**Kick-off: six-axis depalletizing robot arm**

A warehouse operator wants a floor-mounted six-axis robot arm, complete with gripper and supply lines, to lift small-load containers off pallets. Hand lifting is injuring its staff. Its own fitters will run and repair the robots. They must be able to change any motor or the cable harness with the robot on its anchors, and take the wrist off as one unit.

- **Volume and cost:** 400 a year. Works cost €48,000, without the control cabinet.
- **Load:** 150 kg at the tool flange, because heavier grippers will follow. The first gripper takes one container of up to 20 kg.
- **Containers:** 265 mm clear between the end walls. Each end wall has a grip slot 90 mm wide and 20 mm high, its upper edge 32 mm below the rim. Stacks arrive up to 30 mm out of place.
- **Working space:** rims 0.3 to 1.4 m above the floor, out to 1.9 m from the turning axis. Each container must rise 0.3 m clear of the stack.
- **Motion:** the arm must be able to face every direction round its base. The three main axes must each reach 85°/s.
- **Size and mass:** at most 1,600 kg. At floor level, everything stays inside a 1.8 m circle.
- **Supplies:** 400 V three-phase, 8 kW on average, from an existing cabinet; 24 V, Ethernet and air at 6 bar at the floor.
- **Surroundings:** dusty halls, 10 to 55 °C, three shifts.
- **Fixed interfaces:** eight M24 anchors, equally spaced on an 870 mm circle; tool flange to ISO 9409-1 with six M10 on 160 mm.

We are a machine shop that works with a local foundry. Our milling cutter reaches 200 mm below the top of a workpiece, and there is no budget for steel moulds.

## Design

**1. The top of the stack sets the arm's length**

The gripper meets the rim 338 mm below the flange, and the flange lies 230 mm from the wrist centre. The wrist centre must therefore rise to 1.4 + 0.3 + 0.568 = 2.27 m. With the shoulder 865 mm up and 410 mm out, the distance to cover is √(1.49² + 1.40²) = 2.05 m. A 1,000 mm link arm and a 1,200 mm forearm give 2.20 m. A 1,000 mm forearm would give 2.00 m and fail, so a 200 mm extension sits between arm housing and wrist.

The load cases are:
- 150 kg, plus about 33 kg of flange and gripper, at full stretch
- the same load with the link arm upright or folded back
- each main drive's peak torque against its stop
- a 20 kg container at twice its weight.

**2. Gravity at the shoulder is carried by oil, not by the motor**

With the arm stretched out level and the gripper pointing down, weight and payload ask an estimated 8.1 kN m of A2, whose drive is rated at 7.0. A counterweight 0.5 m behind the shoulder would need 5,800 / (9.81 × 0.5) = 1,180 kg, which breaks the mass limit. A 70 mm cylinder with a 36 mm rod pulls on the link arm instead, fed by a nitrogen accumulator. With the link arm level it gives 2,831 mm² × 9.8 MPa = 27.7 kN on a 209 mm lever, or 5.8 kN m.

From 9° short of upright its pull changes direction and adds to a load held forward. At the worst pose about 5 kN m should remain for the drive. The folded-back poses must be tested.

**3. The wrist motors ride behind the elbow**

Three 12 kg motors in the wrist would add 36 × 9.81 × 1.2 = 0.42 kN m to A3. Behind the elbow they help to balance the forearm, and no motor cable enters the wrist. The price is three coaxial shafts, toothed belts and mitre gears.

**4. Torque, axis by axis (kN m)**

| Axis | Need | Motor × ratio | Drive rated / peak | Output screws slip at |
|---|---|---|---|---|
| A1 | 5.2 | 7.0 | 5.5 / 11 | 28.8 |
| A2 | about 5, balanced | 8.3 | 7.0 / 14 | 19.8 |
| A3 | 3.7 | 7.2 | 5.0 / 9 | 13.5 |
| A4 | 0.47 | 1.2 | 0.95 / 1.7 | 4.4 |
| A5 | 0.47 | 1.2 | 0.88 / 1.6 | 3.0 |
| A6 | 0.18 | 0.8 | 0.60 / 1.1 | 1.8 |

- A1: an estimated 2,600 kg m² at 2 rad/s².
- A3: (150 × 1.43 + 33 × 1.6 + 66 × 1.2 + 172 × 0.2) × 9.81.
- A4 and A5: (150 × 0.23 + 33 × 0.4) × 9.81.
- A6: 183 kg held 100 mm off centre.
- Screws: count × preload × 0.15 × radius, with 100 kN for M16, 40 for M10 and 25 for M8.

Cycloidal reducers are bought with their main bearings, because 400 robots a year wouldn't pay for machines to grind our own.

**5. The column is split where the cutter can reach**

In one casting, the A1 motor's face at 540 mm would lie 590 mm below the shoulder's top. We reach 200 mm. Sending it to a boring mill would cost money on every robot. So there are three castings: a turntable, a column on two feet milled in one plane, and an aluminium interface housing that closes the side.

**6. Iron up to the elbow, aluminium beyond it**

Base, turntable, column and link arm are ductile iron. The link arm is a hollow section with 11 mm walls. Taken as a 308 × 140 mm box, it sees about 20 MPa at A2's peak, so stiffness decides, and aluminium would bend more than twice as far. Arm housing, extension and wrist are A356, since iron there would weigh 2.7 times as much and load both A2 and A3.

A one-sided link arm leaves the other side of the elbow free for the A3 motor. A fork would need a second bearing there.

**7. Turning through more than a full circle**

A 56 mm buffer and a 50 mm striker block 106 mm of arc on a radius of about 298 mm, or 20°. A fixed pair would allow only 340°. The striker therefore trails in a curved slot by 16.5° each way, which puts the stops at ±186°.

A3's stop pins are 40 mm thick. Its peak gives 9,000 / 0.192 = 46.9 kN, or about 200 MPa in bending at the arm's face and 240 MPa in the 30 mm neck under the buffer. S355 of that thickness yields at about 335 MPa, so the pins bear it.

**8. Two separate routes for cables and hoses**

Motor cables rise through A1 inside a fixed tube. They twist 185° over 520 mm, or 356° a metre, and must be bought for at least 400. Air, 24 V and Ethernet run in a bought energy chain round the base, then in a hose outside the arm. The tool hose keeps its spare length in a loop on a tray, and A6 turns in a rotary feed-through.

**9. Toes lift the container**

Friction would hold about 2 × 245 N × 0.3 = 147 N, and a full container weighs 196 N. So the jaws spread inside the container and put 20 mm toes in its slots. Rests on the rim keep it level. A camera finds displaced stacks.

**Making**

- **Sand castings:** 1.5° draft, 4 mm machining stock, cores for the hollows. Patterns suit 400 a year.
- **Motor cover:** rotomoulded HDPE, 4 mm thick, with its openings routed afterwards. This avoids a steel mould.
- **Brackets, trays and flat covers:** laser-cut sheet; bends have an inside radius of 1.5 thicknesses.
- **Pins, cross shafts, pulleys and round cylinder parts:** turned, and ground where seals or bearings run. The three long shafts are sawn to length, turned, milled and ground.
- **A1 pinion:** hobbed and case-hardened.
- **Gripper and cylinder blocks:** milled from plate.
- **Resolver board:** reflow-soldered.
- **Bought:** motors, reducers, bearings, mitre gears, belts, seals, accumulator, chain, clamps, feed-through, sensors and air parts.

**Assembly**

1. Fit floor plate, cable tube, stop pin and A1 reducer to the base.
2. Join turntable, column and interface housing; lower them on; add the A1 motor.
3. Hang the link arm with its A2 reducer, then the arm with its A3 reducer. Add their motors and the extension.
4. Build the wrist on the bench with its three shafts and slide it in from the front.
5. Fit rear pulleys, belts and wrist motors; tension the belts; fit the cover.
6. Pin and charge the counterbalance.
7. Feed the harness down the tube, wire and shut the junction box, close the drum.
8. Anchor the robot; add chain, hoses and gripper; zero each axis with its gauge cartridge.

**Check against the brief**

- **150 kg:** to be tested. The drives suffice on paper with the payload's centre at the flange, but without pressure in the counterbalance A2 would carry 8.1 kN m on a drive rated at 7.0. The controller must therefore still be programmed to average A2's motor current over 10 s and stop the robot above 7,000 / 231 / 36 × 22 = 18.5 A, which is that rating. With the counterbalance sound, A2 needs about 5 kN m and stays below the limit. Its brake holds 50 × 231 / 1,000 = 11.6 kN m, enough for the unbalanced arm. The reducers' tilting loads need the supplier's confirmation.
- **20 kg container:** met; each toe takes 196 N at twice the weight. With 290 N of spreading force that makes at most (196 × 80 + 290 × 94) / 1,296 = 33 MPa at the jaw's screws, and 7075-T6 yields at about 500 MPa.
- **Working space:** met, 2.20 m against 2.05 m, with A5 at 112° of its 125°.
- **Every direction:** met, ±185°.
- **85°/s:** met on paper; A2 and A3 are slowest at 95°/s. Under its full 5 kN m, A2 asks 7.4 kW of a 5.5 kW motor at 85°/s, so only for short moves; the motor's torque curve has yet to confirm 21.6 N m at 3,270 rpm.
- **1,600 kg:** met. The specification carries 1,300 kg; the sum of the links is nearer 1,425 kg, and the specification must be corrected to that.
- **1.8 m circle:** met; the chain's bend needs about 1.62 m.
- **Anchors, flange and supplies:** met; air, 24 V and Ethernet plug in at the chain's foot.
- **Motors and harness changed in place:** met, once the hand pump named below is supplied for A2's motor. A 130 mm hand hole serves the harness. The links beyond a motor must be propped first, since its brake leaves with it. Props don't keep the link arm down: stretched out without payload, the arm asks 8.1 − 150 × 9.81 × 2.2 / 1,000 = 4.9 kN m, and the counterbalance lifts with 5.8. Its oil must therefore be let off before A2's motor comes out. The manual sets the order: take off the payload, bring the link arm level and prop it and the arm from below; switch off and lock the supply; let the oil off through a hose on one test coupling until the gauge shows zero; change the motor; pump oil in at the filling valve, bleed the air at the other coupling and charge to 98 bar; take the props away and zero A2. If the old motor no longer turns, its brake holds the link arm where it stands. The arm is then propped and slung there, so that it can move neither way, before the oil is let off. With the new motor in, props and slings come off and the motor brings the link arm level, which without payload asks at most 4.9 kN m of its 7.0; the supply is locked again, and only then is oil pumped in, as 98 bar holds for the level arm alone. A hand pump with a 2 l tank and both hoses must come with each robot and isn't in the model yet; the tank suffices, as the accumulator takes 3.5 × (1 − 70 / 98) = 1.0 l.
- **Wrist off as a unit:** to be tested. Puller threads free the rear pulleys, but the A4 tube must still be pressed out of its rear bearing. A tool for that, screwed to the arm's rear face, has to be designed.
- **30 mm displacement, 8 kW average, heat, dust and three-shift running:** to be tested. The life of reducers, bearings and belts must first be calculated from the work cycle.
- **€48,000:** not costed; castings, bought parts and labour must be priced before release. The split column, sand patterns and rotomoulded cover serve it.
- **Weak spots:** hoses bend tightly near the ends of A2 to A5, and so does the motor conduit near A3's lower limit. Cells that work there every cycle will wear them sooner. This stays open: the bend radii at the axis limits must be compared with the makers' least values, and clamps or lengths changed where they fall short.

design.py (build123d, millimetres) builds the pieces and their assembly, and ends with product, the parts list, where each made piece names the folder of its shop programs. Its other words: bodies: what moves as one, the first standing still; joins: how the copies of a body hold; joints: a tree, each at 0 in the pose drawn; stops: copies that meet at the end of a range; loops: pins that close a linkage; couples: gears, screws, belts and cables; followers: pushed along until they touch; order: each copy with the way it comes from, and how far; show: about six seconds of the product at work; stands: false if it is held, hung or bolted down; mounted: what a wall, door or bench holds; pushed: stays until it is moved on; yearly: how many are made in a year; spec: the ratings, loads, sizes and flows of such a product; drives: what moves each axis; tools: tool points with their payload; harnesses: wires and cables with their ends, holds and runs, cut to length. Part 1 of 7:

FILE: design.py
"""Six-axis floor robot of the 150 kg class with a 200 mm arm extension, energy supply and container gripper."""
import math
from bisect import bisect
from dataclasses import dataclass, field, replace
from functools import cache
from itertools import accumulate

from build123d import *


# ---- Axes. In the frames of column, link arm, arm and wrist, X and Y lie in the arm's plane and Z points to the link arm's side.
A2_OUT, A2_HEIGHT = 410, 865
LINK_LENGTH = 1000
A4_ABOVE_A3 = 45
ARM_FRONT, EXTENSION, WRIST_LENGTH = 510, 200, 490
FOREARM = ARM_FRONT + EXTENSION + WRIST_LENGTH
FLANGE_FACE = 230
A1_POSE, A2_POSE, A3_POSE, A5_POSE, A6_POSE = 80, -67, 84, 73, 18  # A1's zero lies in the middle of the energy chain's travel
A1_ZEROING, A2_ZEROING, A3_ZEROING, A6_ZEROING = -20, -90, 90, 90  # where the feelers find their notches; A4 and A5 at 0
A1_LIMITS, A2_LIMITS, A3_LIMITS, A4_LIMITS, A5_LIMITS, A6_LIMITS = (-185, 185), (-146, 3), (-119, 155), (-350, 350), (-125, 125), (-350, 350)

# ---- Shop practice
DRAFT, STOCK, PRINT = 1.5, 4, 60  # draft angle, machining stock, length of core prints
PLAY, SNUG, TIGHT, DRIVEN = 0.08, 0.015, 0.03, 0.07  # off a spigot's diameter; interference of a small bearing's seat, of a light and of a heavy press fit
PITCH = {3: 0.5, 4: 0.7, 5: 0.8, 6: 1, 8: 1.25, 10: 1.5, 12: 1.75, 16: 2, 20: 2.5, 24: 3}
TAP_DRILL = {3: 2.5, 4: 3.3, 5: 4.2, 6: 5, 8: 6.8, 10: 8.5, 12: 10.2, 16: 14, 20: 17.5, 24: 21}
FINE_PITCH = {10: 1, 12: 1.5, 16: 1.5, 22: 1.5}  # oil ports to ISO 9974-1
CLEAR = {3: 3.4, 4: 4.5, 5: 5.5, 6: 6.6, 8: 9, 10: 11, 12: 13.5, 16: 17.5, 20: 22, 24: 26}
DRILL_POINT, JIG_DRILL_POINT = 140, 118
B6004, B6007, B6010, B6012, B61824 = (20, 42, 12), (35, 62, 14), (50, 80, 16), (60, 95, 18), (120, 150, 16)
KEY_WIDTH, KEY_HEIGHT, KEY_LENGTH, KEY_SUNK = 6, 4, 20, 2.5  # DIN 6885-3
CIRCLIPS = {20: (19, 1.2, 2.6), 35: (33, 1.5, 3.9), 40: (37.5, 1.75, 4.4), 50: (47, 2, 5.1)}  # DIN 471: groove, thickness, width at the back

# ---- Base and column
FOOT_RADIUS, FOOT_HEIGHT, BASE_FLOOR, ANCHOR_CIRCLE = 475, 30, 20, 870
DRUM_RADIUS, DRUM_FOOT, DRUM_TOP, DRUM_ARC, DRUM_SHEET = 360, 80, 432, 151, 3
DRUM_MIDDLE, DRUM_SCREW_ANGLES, DRUM_SCREW_HEIGHT = 76, (-60, 0, 60), 93
BASE_TOP, COLUMN_FOOT, COLUMN_RADIUS, COLUMN_DECK, SADDLE_TOP = 310, 440, 400, 464, 590
CABLE_TUBE, CABLE_WAY = 100, 108
BASE_ROOF, MOTOR_TAP_WALL, MOTOR_TAP_BOSS = 46, 29, 16  # iron stays behind the blind threads at the A1 and A2 oil rooms
A1_MODULE, A1_PINION_TEETH, A1_WHEEL_TEETH, A1_GEAR_FOOT, A1_GEAR_WIDTH = 3, 24, 132, 482, 24
A1_MOTOR_ANGLE, A1_MOTOR_FACE = 140, 540
CENTRE_BEARING, SEAL_TOP, COLUMN_STEP = 508, 552, 260
STOP_ANGLE, STOP_POST_RADIUS, STOP_SLOT_RADIUS, STOP_TRAVEL = 36, 296, 300, 16.5
STOP_SHANK, STOP_SOCKET, STOP_HEIGHT, STOP_SPIGOT, BUFFER_HEIGHT = 56, 70, 101, 42, 41  # a stop pin bears its drive's peak torque, and bends in a crash
A3_STOP_SHANK, A3_STOP_HEIGHT, A3_STOP_SPIGOT, A3_BUFFER_HEIGHT = 40, 38, 30, 25
STOP_HEAD, STOP_NECK, STOP_LEDGE, STOP_ARC = 50, 34, 14, 3
SHOULDER_RADIUS, SHOULDER_FACE, SHOULDER_BACK = 265, 100, -190
A2_SEAT, A2_MOTOR_FACE = 70, -22
SWITCH_HEIGHT, SWITCH_GAP = 6, 2  # the range switch sees the link arm's skirt; the ear pin passes at three times its range
SKIRT_END = SHOULDER_FACE + SWITCH_HEIGHT + SWITCH_GAP
PIVOT, PIVOT_FACE = (-420, 735), 92
EAR_RADIUS, EAR_ANGLE, EAR_FACE, EAR_SPOT = 210, 108, 240, 72
BALANCER_PLANE, PIN = 138, 40

# ---- Link arm and arm
LINK_PARTING, HUB_RADIUS, HUB_FACE, HEAD_RADIUS, HEAD_FACE = 200, 225, 206, 136, 282
LINK_WALL, ARM_WALL = 11, 12
LINK_ROWS = [(-78, -186, 186, 172, 292), (0, -188, 188, 170, 302), (120, -182, 182, 160, 304), (270, -171, 171, 138, 303), (520, -154, 154, 156, 296),
             (760, -138, 138, 160, 288), (860, -133, 133, 172, 283), (990, -128, 128, 190, 274)]
ARM_REAR, ARM_SIDE, REAR_BAND = -195, 105, 24
ARM_ROWS = [(-199, -268, 358, -76, 76, 8), (-150, -262, 352, -76, 76, 7), (-90, -232, 312, -80, 80, 5), (0, -178, 238, -92, 92, 3.6), (130, -125, 182, -98, 98, 3.2),
            (300, -88, 156, -100, 100, 2.7), (440, -60, 148, -102, 102, 2.1), (490, -58, 148, -103, 103, 2)]
MOTOR_PITCH = 160
SHELF_SLOPE, SHELF_START = 15, (-165, 362)
HOSE_PORT = (268, 66)

# ---- Wrist
WRIST_RADIUS, ROOT_LENGTH = 108, 140
FORK_HALF, FORK_SIDE, FORK_GAP, FORK_REAR, NECK_RADIUS = 80, 118, 84, -272, 87
BELT_FLOOR, BELT_CENTRES, BELT_ROOM, COVER_HEIGHT = 98, 199.5, 60, 25
HAND_RADIUS, HAND_SIDE, HAND_END = 95, 80, 163
HAND_WAIST = [(20, 80), (100, 82), (112, 84), (124, 88), (136, 93), (148, HAND_RADIUS)]  # along the barrel, and its half width where it swings between the cheeks
CARTRIDGE, CARTRIDGE_FLANGE, CARTRIDGE_CIRCLE, GEAR_BACK, NOSE_BEARING = 86, 114, 102, 54, -158
A5_PILOT, INPUT_FLANGE = 52, (96, 100)  # the A5 input housing centres the reducer's output in the fork


@dataclass(frozen=True)
class Reducer:
    """A cycloidal reducer with its main bearings. Its flange seats at z = 0 and its output faces +z."""
    flange: float
    case: float
    output: float
    back: float
    rim: float
    front: float
    hollow: float
    case_screws: tuple  # size, circle, count
    output_screws: tuple
    ratio: float
    kg: float


A1_GEAR = Reducer(520, 440, 380, 30, 40, 130, 142, (12, 486, 16), (16, 320, 12), 35.6, 135)
A2_GEAR = Reducer(370, 320, 280, 50, 28, 90, 56, (12, 345, 24), (16, 220, 12), 231, 66)
A3_GEAR = Reducer(325, 276, 240, 40, 24, 80, 30, (12, 300, 16), (16, 180, 10), 201, 44)
A4_GEAR = Reducer(2 * WRIST_RADIUS, 172, 152, 50, 30, 38, 72, (10, 194, 10), (10, 122, 12), 109, 14)
A5_GEAR = Reducer(2 * HAND_RADIUS, 160, 130, 28, 12, 22, 38, (6, 175, 16), (8, 100, 16), 105, 8)
A6_GEAR = replace(A5_GEAR, back=20, rim=38, front=42, output_screws=(8, 82, 12), ratio=75, kg=10)
A6_CASE_GRIP = 28  # its screws lie sunk in the rim


@dataclass(frozen=True)
class Motor:
    """An AC servomotor. Its flange seats at z = 0 and its shaft points to -z."""
    square: float
    length: float
    spigot: float
    circle: float
    screw: int
    shaft: float
    shaft_length: float
    key: float
    flange: float


MAIN_MOTOR = Motor(192, 340, 180, 215, 12, 32, 58, 10, 15)
WRIST_MOTOR = Motor(122, 250, 110, 130, 8, 24, 50, 8, 11)

# ---- Wrist drive: three coaxial shafts, toothed belts of 8 mm pitch, mitre gears
A4_TUBE, A5_TUBE, SHAFT, GROUND_SHAFT = 50, 35, 20, 20.01
A6_SHAFT_GAP = 3  # to the motor's shaft; it takes the scatter of the lengths between the motor and the wrist
A4_TUBE_START, A5_TUBE_START, A6_SHAFT_START = -87, -115, ARM_REAR + WRIST_MOTOR.shaft_length + A6_SHAFT_GAP
BELT_PITCH, BELT_WIDTH, BELT_BACK, PULLEY_WIDTH = 8, 20, 2.5, 22
REAR_TEETH, WRIST_TEETH, A5_TEETH_AT, A4_TEETH_AT, WRIST_TEETH_AT = 32, 22, -171, -145, 109
MITRE_MODULE, MITRE_FACE, LARGE_MITRE, SMALL_MITRE = 2.5, 10, 32, 20
CARTRIDGE_TOP, CROSS_SHAFT_FOOT = 103, 22
ROLLER, ROLLER_AT, ROLLER_SCREW, ROLLER_GRIP = 50, (BELT_CENTRES / 2, 13.3), (BELT_CENTRES / 2 - 7, 10), 25  # turned about its screw, it takes up 0 to 2.3 of belt
MOTOR_SHIFT, ECCENTRIC, ECCENTRIC_HEIGHT = 1.5, 24, 18  # an eccentric shifts the A4 or A5 motor each way in its slots, for 6 of belt
FLANGE_DIAMETER, FLANGE_RIM, FLANGE_CIRCLE, FLANGE_PILOT, FLANGE_PIN = 200, 24, 160, 100, 10  # ISO 9409-1-160-6-M10

# ---- Counterbalance: oil at 80 bar with the link arm upright and 98 bar with it level, where it takes 5.8 kN m off A2
BALANCER_BORE, BALANCER_ROD, BALANCER_HALF = 70, 36, 45
FOOT_END, HEAD_START, HEAD_END, BARREL_SPIGOT, OIL_WAY = 80, 375, 440, 14, 403
PISTON_LENGTH, ROD_LENGTH, EYE_SHANK, EYE_HALF, EYE_RECESS = 50, 428, 70, 18, 5
GLAND_START, GLAND_END, GLAND_NOSE, CUFF = 411, 434, 43, 13  # the oil presses the gland against a shoulder of the head
ACCUMULATOR_RADIUS, ACCUMULATOR_LENGTH, ACCUMULATOR_HEIGHT = 94, 290, 140

# ---- Energy supply and gripper
BUNDLE, ARM_BUNDLE, REAR_BUNDLE, MOTOR_HOSE, SUPPLY_HOSE, TOOL_HOSE = 24, 18, 14, 43, 70, 60
SMALL_CLAMP_HEIGHT, SMALL_CLAMP_TOP, LARGE_CLAMP_HEIGHT, DRIVER_HEIGHT, RISER_HEIGHT, POST_HEIGHT = 30, 59, 50, 70, 45, 270
SHELF_SHEET, SHELF_EDGE, SHELF_REAR_CLAMP, GUIDE_RING_AT = 6, 82, -135, 660
GUIDE_RING_HEIGHT, GUIDE_RING_HALF, GUIDE_RING_SCREWS = 50, 50, 59
GUIDE_RING_MOUTH, GUIDE_RING_BEND = 93, 120  # its bore opens like a trumpet both ways, so that the hose swings in it and doesn't bend over an edge
REAR_CLAMP_BACK, GUIDE_RING_TURN = 130, -56  # the link arm passes before the rear clamp with room for the hose's bend; the ring points at the tool's box
VALVE_BOX, VALVE_BOX_DEPTH = (70, 460, -87, 105), 63
CHAIN_WIDTH, CHAIN_HEIGHT, CHAIN_PITCH, CHAIN_SPLIT = 100, 58, 45, 84
CHAIN_BEND, CHAIN_BEND_AT, CHAIN_HEADING = 155, (596, -405), 50
GUIDE_RADII, GUIDE_ARC, GUIDE_SHEET, GUIDE_RIM = (480, 785), (-196, 20), 2, 30  # the chain's guide trough; the bend travels from -167 to 17 degrees
GLIDE_RADII, GLIDE_ARC, GLIDE_TOP = (430, 520), (50, 130), 356  # behind the base, where the upper run is longest, a shelf carries it
FEED_HEIGHT, FEED_ROTOR, FEED_STATOR = 76, 180, 232  # the rotary feed-through under the tool flange
TOOL_BOX_AT, TOOL_BOX_HALF, TOOL_BOX_HEIGHT = (93, -397, -18), (65, 50), 200  # on the feed-through's stator, beside the fork
TOOL_INLET = (10, 68)  # in the box's back: the hose enters along A5, which twists it more than it bends it
GRIPPER_PLATE, GRIPPER_POST, GRIPPER_HALF = 12, 129, 118
CYLINDER_SPAN, JAW_STROKE = (58, 152), 30
GUIDE_ROD, GUIDE_SPAN, GUIDE_AT, RIM_REST, RIM_REST_SPAN, RIM_REST_AT = 12, (62, 240), (44, -15), 16, (125, 278), (84, -101)
CONTAINER, JAW_SPARE, TOE = 265, 3.5, 20  # the fingers spread against a container's inside with stroke to spare, their toes in its grip slots
FINGER_AT = CONTAINER / 2 + JAW_SPARE
JAW_SOLE, JAW_HALF, TOE_TIP, TOE_TOP = RIM_REST_AT[1] - RIM_REST / 2, 36, FINGER_AT + TOE, -143


# ================================================================ Features
SIDES = {"+X": (1, 0, 0), "-X": (-1, 0, 0), "+Y": (0, 1, 0), "-Y": (0, -1, 0), "+Z": (0, 0, 1), "-Z": (0, 0, -1)}
CENTRE = ((0, 0),)


def polar(radius, angle, about=(0, 0)):
    return about[0] + radius * math.cos(math.radians(angle)), about[1] + radius * math.sin(math.radians(angle))


def circle(d, count, about=(0, 0), start=None):
    """A bolt circle; it straddles the axes unless start is given."""
    return [polar(d / 2, (180 / count if start is None else start) + 360 * k / count, about) for k in range(count)]


def grid(across, along):
    return [(u, v) for u in across for v in along]


def sized(points, d):
    return [(*at, d) for at in points]


def oblong(u0, u1, v0, v1, radius=0):
    return [(u0, v0, radius), (u1, v0, radius), (u1, v1, radius), (u0, v1, radius)]


def around(at, half_u, half_v, radius=0):
    return oblong(at[0] - half_u, at[0] + half_u, at[1] - half_v, at[1] + half_v, radius)


def swung(corners, angle):
    """Corners turned about the origin."""
    return [(*polar(v, angle + 90, polar(u, angle)), *more) for u, v, *more in corners]


def point(side, level, at):
    """The point at that level on the side's axis; at gives its other two coordinates in the order x, y, z."""
    place = list(at[:2])
    place.insert("XYZ".index(side[1]), level)
    return Vector(*place)


def facing(side, level=0, at=(0, 0)):
    return Plane(point(side, level, at), (0, 1, 0) if side[1] == "X" else (1, 0, 0), SIDES[side])


def outline(corners, plane=Plane.XY):
    """A sketch through corners (u, v) or (u, v, radius)."""
    clockwise = sum(a[0] * b[1] - a[1] * b[0] for a, b in zip(corners, [*corners[1:], corners[0]])) < 0
    with BuildSketch(plane) as sketch:
        Polygon(*[c[:2] for c in (corners[::-1] if clockwise else corners)], align=None)
        for u, v, radius in (c for c in corners if len(c) > 2 and c[2]):
            fillet(sketch.vertices().sort_by_distance((u, v, 0))[0], radius)
    return sketch.sketch


def outline_on(side, level, corners):
    plane = facing(side, level)
    return outline([(*tuple(plane.to_local_coords(point(side, level, c)))[:2], *c[2:]) for c in corners], plane)


def prism(corners, start, end, axis="Z", mode=Mode.ADD):
    return extrude(outline_on("+" + axis, min(start, end), corners), abs(end - start), dir=SIDES["+" + axis], mode=mode)


def turned(profile, plane=Plane.XY, mode=Mode.ADD):
    """Revolves corners (radius, height) about the plane's normal."""
    return revolve(outline(profile, Plane(plane.origin, plane.x_dir, -plane.y_dir)), Axis(plane.origin, plane.z_dir), mode=mode)


def ring(bore, d, start, end, plane=Plane.XY, mode=Mode.ADD):
    return turned(oblong(bore / 2, d / 2, start, end), plane, mode)


def lean(height):
    return abs(height) * math.tan(math.radians(DRAFT))


def boss(at, radius, low, high, parting=0, edge=4, mode=Mode.ADD):
    """A round boss along Z with draft both ways from the parting."""
    waist = [(radius, parting)] if low < parting < high else []
    return turned([(0, low), (radius - lean(low - parting), low, edge * (low < parting)), *waist, (radius - lean(high - parting), high, edge * (high > parting)), (0, high)], facing("+Z", 0, at), mode)


def drafted(corners, start, end, edge=0, mode=Mode.ADD, angle=DRAFT):
    """A pad or pocket along Z that narrows from start to end, with its far edge rounded."""
    with BuildPart() as pad:
        extrude(outline_on("+Z" if end > start else "-Z", start, corners), abs(end - start), taper=angle)
        if edge:
            fillet(pad.faces().sort_by(Axis.Z)[-(end > start)].edges(), edge)
    return add(pad.part, mode=mode)


@dataclass
class Seat:
    """A round bore, recess or spot face, cut from one side: from above the level down to depth below it. boss: a spigot that stays; cored: what is open before."""
    name: str
    side: str
    level: float
    d: float
    depth: float = 0
    at: tuple = CENTRE
    above: float = 0
    cored: float = 0
    boss: float = 0
    lead: float = 0
    frame: Location = field(default_factory=Location)

    def cutters(self):
        r, b, lead = self.d / 2, self.boss / 2, self.lead
        wall = [(r, -lead), (r + lead, 0)] if lead and not b else [(r, self.above)]
        middle = [(b - lead, 0), (b, -lead)] if lead and b else [(b, self.above)]
        cutter = turned([(b, -self.depth), (r, -self.depth), *wall, *middle], mode=Mode.PRIVATE)
        return [place * cutter for place in places(self)]


class BackFace(Seat):
    """A spot face at the far end of a hole, cut through that hole."""


@dataclass
class Pocket:
    """A milled pocket or flat within an outline. island: an outline that stays."""
    name: str
    side: str
    level: float
    corners: list
    depth: float = 0
    above: float = 0
    island: list = None
    frame: Location = field(default_factory=Location)

    def region(self):
        level = self.level - self.depth * sum(SIDES[self.side])
        floor = outline_on(self.side, level, self.corners)
        return floor - outline_on(self.side, level, self.island) if self.island else floor

    def cutters(self):
        return [self.frame * extrude(self.region(), self.depth + self.above, dir=SIDES[self.side], mode=Mode.PRIVATE)]


@dataclass
class Holes:
    """Drilled holes; kind "tap" (d is the thread, depth its length) or "ream". A through hole's depth is the wall's thickness."""
    name: str
    side: str
    level: float
    d: float
    depth: float
    at: tuple = CENTRE
    kind: str = "drill"
    through: bool = False
    frame: Location = field(default_factory=Location)
    angle: float = DRILL_POINT
    fine: bool = False

    def pitch(self):
        return (FINE_PITCH if self.fine else PITCH)[self.d]

    def drill(self):
        """Diameter and full depth of the drilled hole, and how deep the tap or reamer goes."""
        if self.kind == "tap":
            reach = self.depth + 2.5 * self.pitch() * self.through
            return self.d - self.pitch() if self.fine else TAP_DRILL[self.d], reach + 2 * self.pitch(), reach
        reach = self.depth + self.through
        return (round(self.d - 0.2, 1), reach + 0.5, reach) if self.kind == "ream" else (self.d, reach, reach)

    def cutters(self):
        d, deep, reach = self.drill()
        step = [(d / 2, reach), (d / 2, deep)] if deep > reach else []
        tip = deep + d / 2 / math.tan(math.radians(self.angle / 2))
        cutter = turned([(r, -z) for r, z in [(0, -0.5), (self.d / 2, -0.5), (self.d / 2, reach), *step, (0, tip)]], mode=Mode.PRIVATE)
        return [place * cutter for place in places(self)]


def oil_port(name, side, level, d, depth, at, through=False, **more):
    return Holes(name, side, level, d, depth, at, "tap", through, fine=True, **more)


def drilled_on(port, depth):
    """The way behind a port, of its tap drill's size."""
    return replace(port, d=port.drill()[0], depth=depth, kind="drill")


def clamping_holes(foot, top, at):
    """Holes by which a casting is screwed to the machine's table; the heads lie sunk under its faced foot."""
    return [Holes("clamping holes", "-Z", foot - STOCK, CLEAR[8], top - foot + STOCK, at, through=True), Holes("clamping recesses", "-Z", foot - STOCK, 14, STOCK + 6, at, angle=JIG_DRILL_POINT)]


def places(feature, lift=0):
    """The mouth of each hole or seat, z pointing out of the piece."""
    return [feature.frame * facing(feature.side, feature.level, at).location * Pos(0, 0, lift) for at in feature.at]


def machine(features):
    """Cuts the faces and seats, then the holes."""
    for drilled in (False, True):
        if cutters := [cutter for feature in features if isinstance(feature, Holes) == drilled for cutter in feature.cutters()]:
            add(cutters, mode=Mode.SUBTRACT, clean=not drilled)


def section(x, y0, y1, z0, z1, n, mid):
    """A full oval across X, widest at height mid, with draft both ways. n: 2 an ellipse, 6 nearly square."""
    y, half, edges = (y0 + y1) / 2, (y1 - y0) / 2, []
    for high in (z1 - mid, z0 - mid):
        turns = [k * math.pi / 400 for k in range(401)]
        rise = [abs(math.sin(t)) ** (2 / n) if 0 < k < 400 else 0 for k, t in enumerate(turns)]
        fine = [Vector(x, y + (half - lean(high) * r) * math.copysign(abs(math.cos(t)) ** (2 / n), math.cos(t)), mid + high * r) for t, r in zip(turns, rise)]
        run = [0, *accumulate(math.hypot((b.Y - a.Y) / half, (b.Z - a.Z) / high) for a, b in zip(fine, fine[1:]))]
        spots = [(bisect(run, s := run[-1] * k / 16) - 1, s) for k in range(1, 16)]
        points = [fine[0], *(fine[i] + (fine[i + 1] - fine[i]) * ((s - run[i]) / (run[i + 1] - run[i])) for i, s in spots), fine[-1]]
        ways = [Vector(0, -lean(high), way * high) * (run[-1] / 16) for way in (1, -1)]
        edges.append(Edge.make_spline(points, ways, parameters=list(range(17)), scale=False))
    return Wire(edges)


def flowing(rows, mid, wall=0, count=16):
    """A smooth body along X through rows (x, y0, y1, z0, z1, n); with wall, the room inside it."""
    rows = [(x, y0 + wall, y1 - wall, min(z0 + wall, mid - 8), z1 - wall, n) for x, y0, y1, z0, z1, n in rows]
    steps = [b[0] - a[0] for a, b in zip(rows, rows[1:])]
    rates = [[(v - u) / h for u, v in zip(a, b)] for a, b, h in zip(rows, rows[1:], steps)]
    slopes = [rates[0], *([2 * p * q / (p + q) if p * q > 0 else 0 for p, q in zip(a, b)] for a, b in zip(rates, rates[1:])), rates[-1]]
    sections = []
    for i in range(count):
        s, k = i * sum(steps) / (count - 1), 0
        while k < len(steps) - 1 and s > steps[k]:
            s, k = s - steps[k], k + 1
        t, h = s / steps[k], steps[k]
        sections.append(section(*[(1 + 2 * t) * (1 - t) ** 2 * a + t * (1 - t) ** 2 * h * p + t * t * (3 - 2 * t) * b + t * t * (t - 1) * h * q
                                  for a, b, p, q in zip(rows[k], rows[k + 1], slopes[k], slopes[k + 1])], mid))
    return Solid.make_loft(sections)


def draft_end(side, level, parting=0, reach=600):
    """Trims an end that lies along the pull to a shallow roof, so that the pattern draws."""
    way = sum(SIDES[side])
    roof = [(level - way * lean(reach), parting - reach), (level, parting), (level - way * lean(reach), parting + reach), (level + way * 99, parting + reach), (level + way * 99, parting - reach)]
    prism(roof, -2 * reach, 2 * reach, "Y" if side[1] == "X" else "X", Mode.SUBTRACT)


# ================================================================ Frames
SHOULDER = (A2_OUT, A2_HEIGHT)
COLUMN = Rot(90, 0, 0)
LINK = COLUMN * Pos(*SHOULDER) * Rot(0, 0, -A2_POSE)
ARM = LINK * Pos(LINK_LENGTH, 0) * Rot(0, 0, -A3_POSE)
FORE = ARM * Pos(0, A4_ABOVE_A3)
WRIST = FORE * Pos(FOREARM, 0)
HAND = WRIST * Rot(0, 0, -A5_POSE)
TOOL = Pos((HAND * Pos(FLANGE_FACE, 0)).position) * Rot(0, 0, -A6_POSE)
SHELF_ON_ARM = Pos(*SHELF_START) * Rot(0, 0, -SHELF_SLOPE)
SHELF = ARM * SHELF_ON_ARM
EAR = polar(EAR_RADIUS, EAR_ANGLE)
EAR_NOW = polar(EAR_RADIUS, EAR_ANGLE - A2_POSE, SHOULDER)
BALANCER_LENGTH = math.dist(PIVOT, EAR_NOW)
BALANCER = COLUMN * Pos(*PIVOT, BALANCER_PLANE) * Rot(0, 0, math.degrees(math.atan2(EAR_NOW[1] - PIVOT[1], EAR_NOW[0] - PIVOT[0])))


# ================================================================ Zeroing
# A gauge cartridge on each axis guides a sprung feeler; pressed in, it finds a notch in the next link. Side, level, place, wall, and the feeler's reach at rest
A2_GAUGE, A3_GAUGE, A4_GAUGE, A5_GAUGE, A6_GAUGE = (214, 285), 207, -297, (-75, -45), (88, -135)
HOLDER_SEAT, HOLDER_SHEET, HOLDER_HALF, GAUGE_THREAD = 110, 6, 15, 9
A6_FEELER = Pos(FLANGE_FACE - FLANGE_RIM, *polar(*A6_GAUGE)) * Rot(0, 0, 14)  # slanted, so that the gauge stands clear of swing housing and fork
GAUGES = {1: ("+Z", COLUMN_DECK, polar(STOP_POST_RADIUS, STOP_ANGLE - A1_ZEROING), 24, 46), 2: ("+Z", HUB_FACE, polar(*A2_GAUGE), HUB_FACE - SKIRT_END, 105), 3: ("-Z", 0, polar(A3_GAUGE, 180 + A3_ZEROING), ARM_SIDE, 118),
          4: ("+Z", HOLDER_SHEET, (WRIST_LENGTH + A4_GAUGE, 0), HOLDER_SHEET, 27), 5: ("+Z", BELT_FLOOR, A5_GAUGE, 12, 17), 6: ("-X", -69, (0, 0), 27, 68)}


def zeroing(axis, stock=0):
    """The cartridge's thread, the feeler's way, and a spot face where there is stock."""
    side, level, at, wall, _ = GAUGES[axis]
    return [Holes("gauge cartridge", side, level, 10, min(wall, 12), [at], "tap", wall <= 12), *[Holes("feeler way", side, level, TAP_DRILL[10], wall, [at], through=True)] * (wall > 12),
            *[Seat("gauge face", side, level, 24, at=[at], above=stock)] * bool(stock)]


def notch(side, level, at, angle=JIG_DRILL_POINT):
    return Holes("zeroing notch", side, level, 6, 0.5, [at], angle=angle)


def drain(name, radius, height, angle, depth):
    """A radial oil way with the thread for its plug"""
    plug = oil_port(name, "+X", radius, 16, 17, [(0, height)], frame=Rot(0, 0, angle), angle=JIG_DRILL_POINT)
    return [plug, drilled_on(plug, depth)]


def stop_sockets(level, at, d=STOP_SHANK - TIGHT):
    return Seat("stop pin seat", "+Z", level, d, STOP_SOCKET, at, lead=1)


# ================================================================ Base frame
BASE_PROFILE = [(0, -STOCK), (FOOT_RADIUS, -STOCK), (FOOT_RADIUS - 1, FOOT_HEIGHT + 3, 5), (350, FOOT_HEIGHT + 3), (330, BASE_FLOOR, 10), (226, BASE_FLOOR, 20), (204, BASE_TOP + 10, 4), (0, BASE_TOP + 10)]
BASE_ROOM = [(0, -PRINT), (206, -PRINT), (210, -STOCK), (182, BASE_TOP - BASE_ROOF, 20), (44, BASE_TOP - BASE_ROOF, 6), (44, BASE_TOP + 10), (42, BASE_TOP + PRINT), (0, BASE_TOP + PRINT)]
RIM_PROFILE = [(338, 15), (382, 15), (378, DRUM_FOOT), (DRUM_RADIUS - DRUM_SHEET, DRUM_FOOT), (DRUM_RADIUS - DRUM_SHEET - 0.5, 104), (342, 104)]
RIM_ARCS = [(-46, 46), (64, 150), (-150, -64)]  # the gaps between them drain the drum
BASE_WINDOW_HEIGHT, BASE_WINDOW, HAND_HOLE = 94, 100, 130  # the harness leaves by the window; a hand guides it there from the far side
PANEL_X, PANEL_HALF, LIFTING_PADS = -372, 166, (-73, 73)
ANCHORS = Seat("anchor holes", "-Z", 0, CLEAR[24], FOOT_HEIGHT + 6, circle(ANCHOR_CIRCLE, 8, start=5))
BASE_CLAMPING = clamping_holes(0, BASE_FLOOR, circle(580, 8))
BASE_TAPS = Holes("A1 output", "+Z", BASE_TOP, 16, 33, circle(*A1_GEAR.output_screws[1:]), "tap")
PANEL_SCREWS, PANEL_SCREWS_OUT = (-135, -90, 90, 135), 25
PANEL_TAPS = Holes("junction box", "+Z", FOOT_HEIGHT, 8, 17, grid([PANEL_X - PANEL_SCREWS_OUT], PANEL_SCREWS), "tap")
EARTH_TAP = Holes("earth stud", "+Z", BASE_FLOOR, 6, 12, [(-205, 175)], "tap")
POST_ANGLE, DRAIN_ANGLE, DRAIN_RADIUS = STOP_ANGLE - A1_POSE, 60, 64
A1_STOP_SEAT, A1_DRAIN = stop_sockets(BASE_TOP + 6, [polar(STOP_POST_RADIUS, POST_ANGLE)]), drain("A1 drain", 207, BASE_TOP - 21, DRAIN_ANGLE, 145)
DRUM_TAPS = [Holes("drum", "+X", DRUM_RADIUS - DRUM_SHEET, 6, 18, [(0, DRUM_SCREW_HEIGHT)], "tap", True, Rot(0, 0, side * DRUM_MIDDLE + a)) for side in (1, -1) for a in DRUM_SCREW_ANGLES]
CHAIN_FOOT_TAPS = Holes("chain end", "+Z", FOOT_HEIGHT, 8, 17, grid([-438], (70, 120)), "tap")
GUIDE_LUGS = (-150, -115, -18, 60, 118)  # three of the chain's trough and two of its glide shelf
GUIDE_TAPS = Holes("chain guide", "+Z", FOOT_HEIGHT + 3, 8, 17, [polar(455, a) for a in GUIDE_LUGS], "tap")
FLOOR_PLATE, FLOOR_SHEET, FLOOR_RECESS = 450, 2, 8  # shuts the hollow from below
FLOOR_TAPS = Holes("floor plate", "-Z", FLOOR_RECESS, 5, 11, circle(FLOOR_PLATE - 14, 6, start=POST_ANGLE + 30), "tap")
BASE_CUTS = [
    Seat("foot", "-Z", 0, 2 * FOOT_RADIUS + 20, above=STOCK + 2, cored=400), ANCHORS, BackFace("anchor faces", "-Z", FOOT_HEIGHT, 45, STOCK, ANCHORS.at, cored=ANCHORS.d),
    Seat("locating holes", "-Z", 0, 20, FOOT_HEIGHT + 4, circle(ANCHOR_CIRCLE, 2, start=-100)), Seat("floor plate recess", "-Z", 0, FLOOR_PLATE + 2, FLOOR_RECESS, cored=400), FLOOR_TAPS,
    Seat("top", "+Z", BASE_TOP + 6, 420, above=STOCK, cored=80),
    Seat("A1 pilot", "+Z", BASE_TOP + 6, A1_GEAR.output, 6, cored=80, lead=1),
    Seat("cable tube seat", "+Z", BASE_TOP, CABLE_TUBE - DRIVEN, 30, cored=86, lead=1),
    Pocket("stop face", "+Z", A1_STOP_SEAT.level, swung(oblong(190, STOP_POST_RADIUS + 56, -56, 56, 11), POST_ANGLE), above=STOCK), A1_STOP_SEAT, EARTH_TAP,
    Holes("oil way", "+Z", BASE_TOP, 10, 20, [polar(DRAIN_RADIUS, DRAIN_ANGLE)], angle=JIG_DRILL_POINT), *A1_DRAIN, BASE_TAPS, PANEL_TAPS, CHAIN_FOOT_TAPS, GUIDE_TAPS, *DRUM_TAPS]


def base_skin():
    with BuildPart() as skin:
        turned(RIM_PROFILE)
        with BuildPart(mode=Mode.INTERSECT):
            for start, end in RIM_ARCS:
                drafted([polar(250, start), polar(600, start), polar(600, (start + end) / 2), polar(600, end), polar(250, end)], 10, 110, angle=3)
        turned(BASE_PROFILE)
        drafted(oblong(-490, -290, -PANEL_HALF - 4, PANEL_HALF + 4, 11), FOOT_HEIGHT + STOCK, FOOT_HEIGHT, mode=Mode.SUBTRACT, angle=10)  # seat of the junction box
        drafted(swung(oblong(120, STOP_POST_RADIUS + 58, -58, 58, 54), POST_ANGLE), 10, BASE_TOP + 9)  # carries the A1 stop pin
        drafted(swung(oblong(290, 346, -62, 62, 8), POST_ANGLE), 10, 102, 2)
        for a in LIFTING_PADS:
            drafted(swung(oblong(350, 465, -48, 48, 8), a), 20, DRUM_FOOT - 4, 5, angle=3)
    return skin.part


def base_core():
    with BuildPart() as core:
        turned(BASE_ROOM)
        ring(0, BASE_WINDOW, 150, 240, facing("-X", 0, (0, BASE_WINDOW_HEIGHT)))
        ring(0, HAND_HOLE, 150, 240, facing("+Y", 0, (0, BASE_WINDOW_HEIGHT + 25)))
        for a, end in grid(LIFTING_PADS, (DRUM_FOOT - 22, -PRINT / 2)):
            drafted(swung(oblong(362, 449, -33, 33, 12), a), -STOCK, end, 5, angle=3)
        for out, half, end in ((36, 36, BASE_TOP - STOP_SOCKET - 6), (-46, 34, BASE_TOP - BASE_ROOF), (36, 36, -PRINT / 2)):  # the stop's post is a bay of the hollow
            drafted(swung(oblong(130, STOP_POST_RADIUS + out, -half, half, half - 4), POST_ANGLE), -STOCK, end, 8)
        turned([(0, 220), (23, 220), (23, BASE_TOP + 9), (21, BASE_TOP + PRINT), (0, BASE_TOP + PRINT)], facing("+Z", 0, A1_STOP_SEAT.at[0]))
    return core.part


def make_base_frame():
    with BuildPart() as base:
        add(base_skin())
        add(base_core(), mode=Mode.SUBTRACT)
        machine(BASE_CUTS + BASE_CLAMPING)
    return base.part


def make_floor_plate():
    with BuildPart() as plate:
        with BuildSketch():
            Circle(FLOOR_PLATE / 2)
            with Locations(*FLOOR_TAPS.at):
                Circle(CLEAR[5] / 2, mode=Mode.SUBTRACT)
        extrude(amount=FLOOR_SHEET)
    return plate.part


# ================================================================ Turntable
A1_MOTOR_XY = polar(A1_MODULE * (A1_PINION_TEETH + A1_WHEEL_TEETH) / 2, A1_MOTOR_ANGLE)
TABLE_TOP = A1_MOTOR_FACE + STOCK
TABLE_PROFILE = [(0, COLUMN_FOOT - STOCK), (COLUMN_RADIUS, COLUMN_FOOT - STOCK), (COLUMN_RADIUS - 1, 467, 6), (290, 468), (262, 480, 12), (240, 482, 8), (234, TABLE_TOP, 22), (72, TABLE_TOP, 3),
                 (70, SEAL_TOP + 3), (0, SEAL_TOP + 3)]
GEAR_ROOM = [(0, 380), (213, 380), (215, COLUMN_FOOT - STOCK), (215, 470), (208, 474), (208, 512, 6), (92, 515, 4), (90, CENTRE_BEARING - 3, 3), (50, CENTRE_BEARING - 3, 3),
             (50, SEAL_TOP + 3), (48, SEAL_TOP + PRINT), (0, SEAL_TOP + PRINT)]
MOTOR_PAD = (A1_MOTOR_XY[0] - 104, A1_MOTOR_XY[0] + 100, A1_MOTOR_XY[1] - 102, A1_MOTOR_XY[1] + 104)
FEET_AT = [*grid([282], (145, 95, 40, -15, -68)), (326, 84), *grid([335], (40, -10)), *grid((-285, -335), (2, -38))]
DOWELS_AT = [(312, 125), (-363, -18)]
TABLE_TAPS = Holes("A1 case", "-Z", COLUMN_FOOT, 12, 23, circle(*A1_GEAR.case_screws[1:], start=180 / A1_GEAR.case_screws[2] + A1_MOTOR_ANGLE), "tap")
FEET_HOLES = Holes("column feet", "-Z", COLUMN_FOOT, CLEAR[16], COLUMN_DECK - COLUMN_FOOT, FEET_AT, through=True)
A1_MOTOR_TAPS = Holes("A1 motor", "+Z", A1_MOTOR_FACE, 12, 18, circle(MAIN_MOTOR.circle, 4, A1_MOTOR_XY), "tap")
INTERFACE_HOLES = Holes("interface housing", "-Z", COLUMN_FOOT, CLEAR[8], COLUMN_DECK - COLUMN_FOOT, [(-130, -290), (60, -290), (182, -226)], through=True)
DRIVER_TAPS = Holes("chain driver", "+Z", COLUMN_DECK, 8, 15, grid((25, 135), [-355]), "tap")
POST_TAPS = Holes("harness post", "+Z", COLUMN_DECK, 6, 14, grid((-22, 42), [320]), "tap")
# For transport the robot is folded (A2 and A3 at their limits, -146 and 155) and hangs from a spreader, whose legs lean up to 18 degrees outward past the arm,
# on three upright eye bolts DIN 580 M20 round its centre of mass (680 kg on the nearest, of 860)
EYE_BOSS, EYE_TAPS = 27, Holes("lifting eyes", "+Z", COLUMN_DECK + 10, 20, COLUMN_DECK + 10 - COLUMN_FOOT, [polar(360, a) for a in (-56, 50, 155)], "tap", True)
TABLE_CLAMPING = clamping_holes(COLUMN_FOOT, COLUMN_DECK + STOCK, [polar(372, 250), *(polar(340, a) for a in (45, 65, 110, 165, 325))])


def arched(width, half, end=9, outward=0):
    """A strip along the trailing stop's arc, half degrees each way from X, with rounded ends."""
    inner, outer, apex, r = STOP_SLOT_RADIUS - width / 2, STOP_SLOT_RADIUS + width / 2 + outward, 1 / math.cos(math.radians(half)), end - 0.5
    return [*swung([(inner, -end, r), (outer, -end, r)], -half), (outer * apex, 0, outer), *swung([(outer, end, r), (inner, end, r)], half), (inner * apex, 0, inner)]


def stop_slot(width, *more):
    """The trailing stop's way in the turntable, opposite the base's buffer."""
    return swung(arched(width, STOP_TRAVEL + STOP_ARC, *more), STOP_ANGLE + 180)


SLOT_COVER_TAPS = Holes("slot cover", "+Z", COLUMN_DECK, 5, 12, [polar(STOP_SLOT_RADIUS + 36, STOP_ANGLE + a) for a in (167, 180, 193)], "tap")
TABLE_PLUGS = oil_port("filler and vent", "+Z", A1_MOTOR_FACE, 16, 28, [polar(170, a) for a in (80, 103)], True)
TABLE_CUTS = [
    Seat("underside", "-Z", COLUMN_FOOT, 2 * COLUMN_RADIUS + 20, above=STOCK + 2, cored=420),
    Seat("A1 seat", "-Z", COLUMN_FOOT, A1_GEAR.case, A1_GEAR.back + 2, cored=410, lead=1),
    Seat("bearing boss", "-Z", CENTRE_BEARING, 186, above=STOCK, cored=96),
    Seat("centre gear bearing seat", "-Z", CENTRE_BEARING, B61824[1] - TIGHT, B61824[2], cored=96, lead=1), Seat("bearing relief", "-Z", CENTRE_BEARING + B61824[2], 136, 2, cored=96),
    Pocket("stop slot", "-Z", COLUMN_FOOT, stop_slot(STOP_NECK), STOP_LEDGE + 1),
    Seat("seal boss", "+Z", SEAL_TOP, 146, above=STOCK, cored=96),
    Seat("seal seat", "+Z", SEAL_TOP, 120, 12, cored=96, lead=1),
    Seat("cable way", "+Z", SEAL_TOP - 12, CABLE_TUBE + 6, 16, cored=96),
    Seat("top", "+Z", A1_MOTOR_FACE, 770, above=STOCK + 3, boss=146),
    Seat("A1 motor pilot", "+Z", A1_MOTOR_FACE, MAIN_MOTOR.spigot, 5, [A1_MOTOR_XY], lead=1),
    Seat("pinion room", "+Z", A1_MOTOR_FACE - 5, 86, 30, [A1_MOTOR_XY]),
    Pocket("front foot", "+Z", COLUMN_DECK, oblong(COLUMN_STEP, 410, -104, 182, 11), above=19),
    Pocket("rear foot", "+Z", COLUMN_DECK, oblong(-410, -COLUMN_STEP, -72, 38, 11), above=19),
    Pocket("deck", "+Z", COLUMN_DECK, [(-396, -74, 11), (-396, -104, 11), (-280, -324, 11), (0, -324, 11), (0, -410, 11), (160, -410, 11), (160, -288, 11), (230, -218, 11), (196, -184, 11), (108, -270, 11), (-226, -270, 11), (-332, -74, 11)], above=16),
    Pocket("post face", "+Z", COLUMN_DECK, oblong(-45, 65, 282, 345, 11), above=9),
    Pocket("slot cover face", "+Z", COLUMN_DECK, stop_slot(STOP_HEAD + 16, 16, 14), above=16),
    Pocket("stop head way", "+Z", COLUMN_DECK, stop_slot(STOP_HEAD + 2, 10), COLUMN_DECK - COLUMN_FOOT - STOP_LEDGE), SLOT_COVER_TAPS, TABLE_PLUGS,
    Seat("lifting eye faces", "+Z", EYE_TAPS.level, 2 * EYE_BOSS + 2, at=EYE_TAPS.at, above=STOCK), EYE_TAPS,
    TABLE_TAPS, FEET_HOLES, A1_MOTOR_TAPS, INTERFACE_HOLES, DRIVER_TAPS, POST_TAPS, *zeroing(1, 8),
    Holes("dowels", "+Z", COLUMN_DECK, 12, 15, DOWELS_AT, "ream", angle=JIG_DRILL_POINT)]


def table_skin():
    with BuildPart() as skin:
        turned(TABLE_PROFILE)
        drafted(oblong(*MOTOR_PAD, 14), COLUMN_DECK, TABLE_TOP - 1, 3)
        for at in EYE_TAPS.at:
            boss(at, EYE_BOSS, COLUMN_DECK, EYE_TAPS.level + 3, COLUMN_DECK, 2)
    return skin.part


def table_core():
    with BuildPart() as core:
        turned(GEAR_ROOM)
        drafted(oblong(*(size + way * 15 for size, way in zip(MOTOR_PAD, (1, -1, 1, -1))), 24), 477, A1_MOTOR_FACE - MOTOR_TAP_WALL, 6)  # oil room round the pinion
        boss(A1_MOTOR_TAPS.at[-1], MOTOR_TAP_BOSS, A1_MOTOR_FACE - MOTOR_TAP_WALL, A1_MOTOR_FACE, A1_MOTOR_FACE, 2, Mode.SUBTRACT)  # under the motor's innermost thread
    return core.part


def make_turntable():
    with BuildPart() as table:
        add(table_skin())
        add(table_core(), mode=Mode.SUBTRACT)
        machine(TABLE_CUTS + TABLE_CLAMPING)
    return table.part


# ================================================================ Rotating column
MOTOR_ROOM = [(0, A2_MOTOR_FACE - STOCK), (188, A2_MOTOR_FACE - STOCK, 5), (190, 45, 10), (204, 60, 10), (205, 82, 10), (246, 82, 14), (249, 0), (246, SHOULDER_BACK), (243, SHOULDER_BACK - PRINT), (0, SHOULDER_BACK - PRINT)]
PEDESTAL = [(70, 450), (358, 450), (470, 560, 150), (640, 740), (400, 900), (160, 850), (120, 650, 100), (70, 600)]
PEDESTAL_ROOM = [(122, 578, 8), (240, 578, 14), (284, 570, 10), (286, 499, 10), (371, 499, 10), (455, 582, 6), (290, 612, 150), (175, 700, 8), (145, 630, 20)]
COLUMN_SIDE, COLUMN_BACK, COLUMN_WALL = 88, -26, 16
CHIN = [(250, 450), (330, 450), (578, 588, 70), (646, 752), (250, 752)]  # carries the front A2 stop
FLANK = [(200, 790), (40, 715, 200), (-290, 715, 150), (-410, 806, 45), (-492, 770, 45), (-470, 660, 100), (-380, 450)]  # one wall from the balancer's pivot to the shoulder
FLANK_ROOM = [(56, 578, 12), (56, 610), (102, 660, 20), (108, 722, 12), (40, 697, 200), (-350, 697, 20), (-372, 668, 30), (-438, 652, 12), (-378, 508, 12), (-290, 508, 12), (-286, 578, 10)]
KNEE_ROOM = [(30, 580, 12), (262, 580, 10), (262, 610, 10), (180, 700, 150), (146, 752, 10), (30, 690, 12)]
A2_BUFFERS = [polar(257, -58, SHOULDER), polar(256, 270, SHOULDER)]
SWITCH_ANGLE, SWITCH_SCREWS_AT, LIFTING_BOSS = 147, grid([243], (-13, 13)), polar(285, 177, SHOULDER)
A2_MOTOR_TAPS = Holes("A2 motor", "-Z", A2_MOTOR_FACE, 12, 18, circle(MAIN_MOTOR.circle, 4, SHOULDER), "tap")
A2_CASE_HOLES = Holes("A2 case", "+Z", A2_SEAT, CLEAR[12], A2_SEAT - A2_MOTOR_FACE, circle(*A2_GEAR.case_screws[1:], SHOULDER), through=True)
A2_STOP_SEATS = stop_sockets(SHOULDER_FACE, A2_BUFFERS)
A2_SEAL, A2_SEAL_FLOOR, PIVOT_DEPTH, PIVOT_BACK, SWITCH_BOSS = (55.1, 70, 8), -6, 74, -31, polar(296, SWITCH_ANGLE, SHOULDER)
A2_SWITCH_TAPS = Holes("range switch", "+Z", SHOULDER_FACE, 5, 10, [polar(v, SWITCH_ANGLE + 90, polar(u, SWITCH_ANGLE, SHOULDER)) for u, v in SWITCH_SCREWS_AT], "tap")
COLUMN_PLUGS = oil_port("filler and drain", "-Z", A2_MOTOR_FACE, 16, 25, [polar(135, a, SHOULDER) for a in (90, 270)], True)
TUNNEL = (322, 532)
TUNNEL_TAPS = Holes("hose flange", "+Z", COLUMN_SIDE + 1, 6, 12, circle(84, 4, TUNNEL), "tap")
COLUMN_CLAMPING = [Holes("clamping holes", "+Z", level, CLEAR[8], depth, at, through=True) for level, depth, at in ((COLUMN_SIDE, COLUMN_WALL, [(-350, 600), (-180, 600), (80, 668)]), (63, 83, [SWITCH_BOSS]))]


def from_below(points):
    return [(x, -y) for x, y in points]

COLUMN_CUTS = [
    *[Pocket("foot", "-Y", COLUMN_DECK, oblong(*sizes, 11), above=7) for sizes in ((COLUMN_STEP - 10, 390, -182, 104), (-400, 10 - COLUMN_STEP, -38, 72))],
    Holes("feet", "-Y", COLUMN_DECK, 16, 24, from_below(FEET_AT), "tap"), Holes("dowels", "-Y", COLUMN_DECK, 12, 15.3, from_below(DOWELS_AT), "ream", angle=JIG_DRILL_POINT),
    Seat("shoulder face", "+Z", SHOULDER_FACE, 704, at=[SHOULDER], above=STOCK + 1, cored=300),
    Seat("A2 flange room", "+Z", SHOULDER_FACE, A2_GEAR.flange + 4, SHOULDER_FACE - A2_SEAT, [SHOULDER], cored=300),
    Seat("A2 seat", "+Z", A2_SEAT, A2_GEAR.case, A2_GEAR.back + 2, [SHOULDER], cored=280, lead=1),
    Seat("pivot face", "+Z", PIVOT_FACE, 130, at=[PIVOT], above=STOCK + 1),
    Seat("pivot bore", "+Z", PIVOT_FACE, PIN - DRIVEN, PIVOT_DEPTH, [PIVOT], lead=1),
    Seat("tunnel face", "+Z", TUNNEL_TAPS.level, 108, at=[TUNNEL], above=STOCK + 1), TUNNEL_TAPS, notch("+Z", SHOULDER_FACE, polar(A2_GAUGE[0], A2_GAUGE[1] - A2_ZEROING, SHOULDER)),
    Holes("lifting eye", "+Z", 80, 24, 40, [LIFTING_BOSS], "tap"), A2_CASE_HOLES, A2_STOP_SEATS, A2_SWITCH_TAPS,
    Seat("A2 motor face", "-Z", A2_MOTOR_FACE, 372, at=[SHOULDER], above=STOCK + 1),
    Seat("A2 motor pilot", "-Z", A2_MOTOR_FACE, MAIN_MOTOR.spigot, 5, [SHOULDER], lead=1),
    Seat("A2 shaft seal seat", "-Z", A2_MOTOR_FACE + 5, A2_SEAL[1], A2_SEAL_FLOOR - A2_MOTOR_FACE - 5, [SHOULDER], lead=1), Seat("A2 shaft way", "-Z", A2_SEAL_FLOOR, 60, 10, [SHOULDER]),
    Seat("pivot washer face", "-Z", PIVOT_BACK, 56, at=[PIVOT], above=STOCK), A2_MOTOR_TAPS, COLUMN_PLUGS]


def column_skin():
    with BuildPart() as skin:
        boss(SHOULDER, SHOULDER_RADIUS, SHOULDER_BACK, SHOULDER_FACE + STOCK, edge=7)
        drafted(PEDESTAL, 0, SHOULDER_BACK + 20, 6)
        drafted(CHIN, 0, 60, 12)
        drafted([(322, 450), (384, 492, 30), (384, 640), *FLANK], 0, COLUMN_SIDE, 14)
        drafted([(200, 450), *FLANK], 0, COLUMN_BACK, 6)
        boss(PIVOT, 52, -34, PIVOT_FACE + STOCK)
        boss(TUNNEL, 50, 0, TUNNEL_TAPS.level + STOCK)
        draft_end("-Y", COLUMN_DECK - 5.8)
        for end in (200, -200):  # the arch over the turntable's gear housing
            drafted(oblong(-COLUMN_STEP - 7, COLUMN_STEP + 7, 400, A1_MOTOR_FACE + 8), end, 0, mode=Mode.SUBTRACT)
            drafted(oblong(-92, 92, 400, SEAL_TOP + 8, 8), end, 0, mode=Mode.SUBTRACT)
        drafted(oblong(-440, -240, 400, 484, 8), COLUMN_SIDE + 1, 60, 4, Mode.SUBTRACT)  # clears the slot cover
        for at in A2_BUFFERS:
            boss(at, 46, 0, SHOULDER_FACE + STOCK - 1)
        boss(SWITCH_BOSS, 42, -20, 63)
        boss(LIFTING_BOSS, 42, -20, 80)
        turned([(0, 3), (152, 3, 10), (156, 110), (0, 110)], facing("+Z", 0, SHOULDER), Mode.SUBTRACT)
        for at in A2_MOTOR_TAPS.at:  # behind the motor's threads
            boss(at, MOTOR_TAP_BOSS, 0, A2_MOTOR_FACE + MOTOR_TAP_WALL, edge=2)
        drafted(PEDESTAL_ROOM, SHOULDER_BACK + 19, -4, mode=Mode.SUBTRACT)
    return skin.part


def column_core():
    with BuildPart() as core:
        ring(0, CABLE_WAY, 500, 780, facing("+Y"))
        draft_end("-Y", 504)
        draft_end("+Y", 776)
        drafted(FLANK_ROOM, 0, COLUMN_SIDE - COLUMN_WALL, 6)
        drafted(FLANK_ROOM, 0, COLUMN_BACK - 36)
        drafted(KNEE_ROOM, 14, COLUMN_SIDE - COLUMN_WALL, 6)
        turned([(0, -70), (13, -70), (15, 0), (12.5, 130), (0, 130)], facing("+Z", 0, PIVOT))
        turned([(0, -60), (27, -60), (29, 0), (27, 140), (0, 140)], facing("+Z", 0, TUNNEL))
        for at in A2_BUFFERS:
            turned([(0, -10), (13, -10), (15, 0), (15, 36), (23, 36), (23, SHOULDER_FACE + STOCK), (21, 150), (0, 150)], facing("+Z", 0, at))
        with BuildPart():
            turned(MOTOR_ROOM, facing("+Z", 0, SHOULDER))
            for at in A2_BUFFERS:
                ring(0, 110, 16, 110, facing("+Z", 0, at), Mode.SUBTRACT)
    return core.part


def make_rotating_column():
    with BuildPart() as column:
        add(column_skin())
        add(column_core(), mode=Mode.SUBTRACT)
        machine(COLUMN_CUTS + COLUMN_CLAMPING)
    return column.part


# ================================================================ Interface housing
# It closes the column's near side. The balancer swings in the trough behind its cheek, whose top rises to the shoulder.
HOUSING_WALL, HOUSING_EDGE, HOUSING_PARTING, TROUGH_FLOOR, CHEEK_BACK, INTERFACE_FACE = 10, 14, 566, 634, -228, -312
HOUSING_FOOT = [(-382, -56), (-256, -308, 50), (120, -308, 50), (210, -217, 30), (210, -56)]
HOUSING_WAIST = [(-386, -50), (-374, INTERFACE_FACE, 50), (122, INTERFACE_FACE, 50), (214, -219, 30), (214, -50)]
HOUSING_SIDE = [(-450, 380), (-450, 700), (-240, 742, 300), (134, 806, 24), (164, 734, 150), (250, 600), (250, 380)]
HOUSING_SLOPE = [(0, 380), (0, 900), (-170, 900), (-340, 706), (-340, 380)]
HOUSING_TROUGH = [(0, 380), (0, TROUGH_FLOOR - 3), (CHEEK_BACK + 4, TROUGH_FLOOR, 20), (CHEEK_BACK - 2, 880), (-340, 880), (-340, 380)]
BUS_BLOCK_AT, AIR_BLOCK_AT, HOUSING_GATE = (-238, 686), (-110, 625), -120
HOUSING_TAPS = Holes("turntable screws", "-Z", COLUMN_DECK, 8, 18, INTERFACE_HOLES.at, "tap")
INTERFACE = Pos(0, INTERFACE_FACE, HOUSING_PARTING) * Rot(90 - DRAFT, 0, 0) * Pos(0, -HOUSING_PARTING)  # the front wall, which leans by its draft
DISTRIBUTOR_TAPS = Holes("distributors", "+Z", 0, 5, HOUSING_WALL, [(at[0] + way * reach, at[1]) for at, reach in ((BUS_BLOCK_AT, 72), (AIR_BLOCK_AT, 32)) for way in (-1, 1)], "tap", True, INTERFACE)
HOUSING_CLAMPING = [Holes("clamping holes", "+Z", TROUGH_FLOOR, CLEAR[8], HOUSING_WALL + 4, grid((-240, 130), (-115, -195)), through=True)]
HOUSING_CUTS = [Pocket("joint face", "-Z", COLUMN_DECK, oblong(-390, 225, -320, -78, 11), above=STOCK + 1), HOUSING_TAPS,
                Pocket("gate stub", "-Z", HOUSING_PARTING + 11, around((HOUSING_GATE, INTERFACE_FACE - 11.4), 44, 12, 11), above=32)]  # milled flush


def is_ridge(part, edge):
    """Whether two faces meet at an angle along the edge."""
    first, second = (face.normal_at(edge @ 0.5) for face in part.faces() if edge in face.edges())
    return first.get_angle(second) > 5


def housing_body(inset=0):
    """The housing's outside, or with inset the room in it."""
    foot, waist = (offset(outline_on("+Z", level, corners), -inset, mode=Mode.PRIVATE) for level, corners in ((COLUMN_DECK - STOCK, HOUSING_FOOT), (HOUSING_PARTING, HOUSING_WAIST)))
    views = (("+Y", HOUSING_SIDE, False), ("+X", HOUSING_SLOPE, not inset), ("+X", HOUSING_TROUGH, True))
    with BuildPart() as body:
        loft([foot, waist], ruled=True)
        extrude(waist, 260, taper=DRAFT)
        for side, corners, rounded in views:
            extrude(offset(outline_on(side, -500, corners), -inset, mode=Mode.PRIVATE), 1000, dir=SIDES[side], mode=Mode.INTERSECT)
            if rounded:
                fillet([edge for edge in body.edges() if TROUGH_FLOOR - 19 < edge.center().Z < 834 and edge.center().Y < -60 and is_ridge(body.part, edge)], HOUSING_EDGE - inset)
    return body.part


def housing_skin():
    with BuildPart() as skin:
        add(housing_body())
        draft_end("+Y", -COLUMN_SIDE - 3, HOUSING_PARTING)
        prism([(-204, 440), (-198, TABLE_TOP + 2, 14), (-40, TABLE_TOP + 2), (-40, 440)], 190, 230, "X", Mode.SUBTRACT)  # clears the turntable's gear housing
    return skin.part


def housing_core():
    with BuildPart() as core:
        add(housing_body(HOUSING_WALL))
        extrude(core.faces().sort_by(Axis.Z)[0], PRINT / 2, taper=3)
        for at in HOUSING_TAPS.at:
            turned([(0, COLUMN_DECK - STOCK), (12, COLUMN_DECK - STOCK), (12, COLUMN_DECK + 30, 8), (0, COLUMN_DECK + 30)], facing("+Z", 0, at), Mode.SUBTRACT)
    return core.part


def make_interface_housing():
    with BuildPart() as housing:
        add(housing_skin())
        add(housing_core(), mode=Mode.SUBTRACT)
        machine([*HOUSING_CUTS, *HOUSING_CLAMPING, DISTRIBUTOR_TAPS])
    return housing.part


# ================================================================ Link arm
ELBOW = (LINK_LENGTH, 0)
HUB_SEAT, HEAD_SEAT, HEAD_FLOOR = A2_SEAT + A2_GEAR.front, ARM_SIDE + A3_GEAR.front, 220
LINK_WINDOW = oblong(470, 640, 5, 75, 33)
EAR_BLEND = [(-66, 180, 9), (110, 172, 9), (10, 208, 100), (-66, 250, 12)]
LINK_PAD, HEAD_CLAMP_AT, DOG_END, DOG_SPAN = 306, (690, 40), 120, (782, 830)
HEAD_CLAMP_TAPS = Holes("motor hose clamp", "+Z", 293, 6, 14, grid(HEAD_CLAMP_AT[:1], (HEAD_CLAMP_AT[1] - 32, HEAD_CLAMP_AT[1] + 32)), "tap")
LINK_CLAMPING = [Holes("clamping holes", side, level, CLEAR[8], depth, at, through=True) for side, level, depth, at in (("+Z", 209, 50, [(0, -197)]), ("+Z", EAR_FACE - 2, 79, [(0, 197)]), ("+Z", 287, 16, [(806, 0)]), ("-Z", DOG_END, 60, [(806, 0)]))]
HUB_TAPS = Holes("A2 output", "-Z", HUB_SEAT, 16, 23, circle(*A2_GEAR.output_screws[1:]), "tap")
HEAD_HOLES = Holes("A3 output", "+Z", HEAD_FLOOR, CLEAR[16], HEAD_FLOOR - HEAD_SEAT, circle(*A3_GEAR.output_screws[1:], ELBOW), through=True)
HEAD_PLUG = oil_port("A3 filler", "+Z", HEAD_FLOOR - 11, 16, HEAD_FLOOR - 11 - HEAD_SEAT, [ELBOW], True)
HEAD_CAP_TAPS = Holes("elbow cap", "+Z", HEAD_FACE - 3, 5, 12, circle(234, 6, ELBOW), "tap")
WEAR_STRIP_TAPS = Holes("wear strip", "+Z", HUB_FACE, 6, 14, [polar(212, a) for a in (135, 180, 225)], "tap")
LINK_CLAMP_TAPS = Holes("hose clamp", "+Z", LINK_PAD, 8, 18, grid([290], (-65, 45)), "tap")
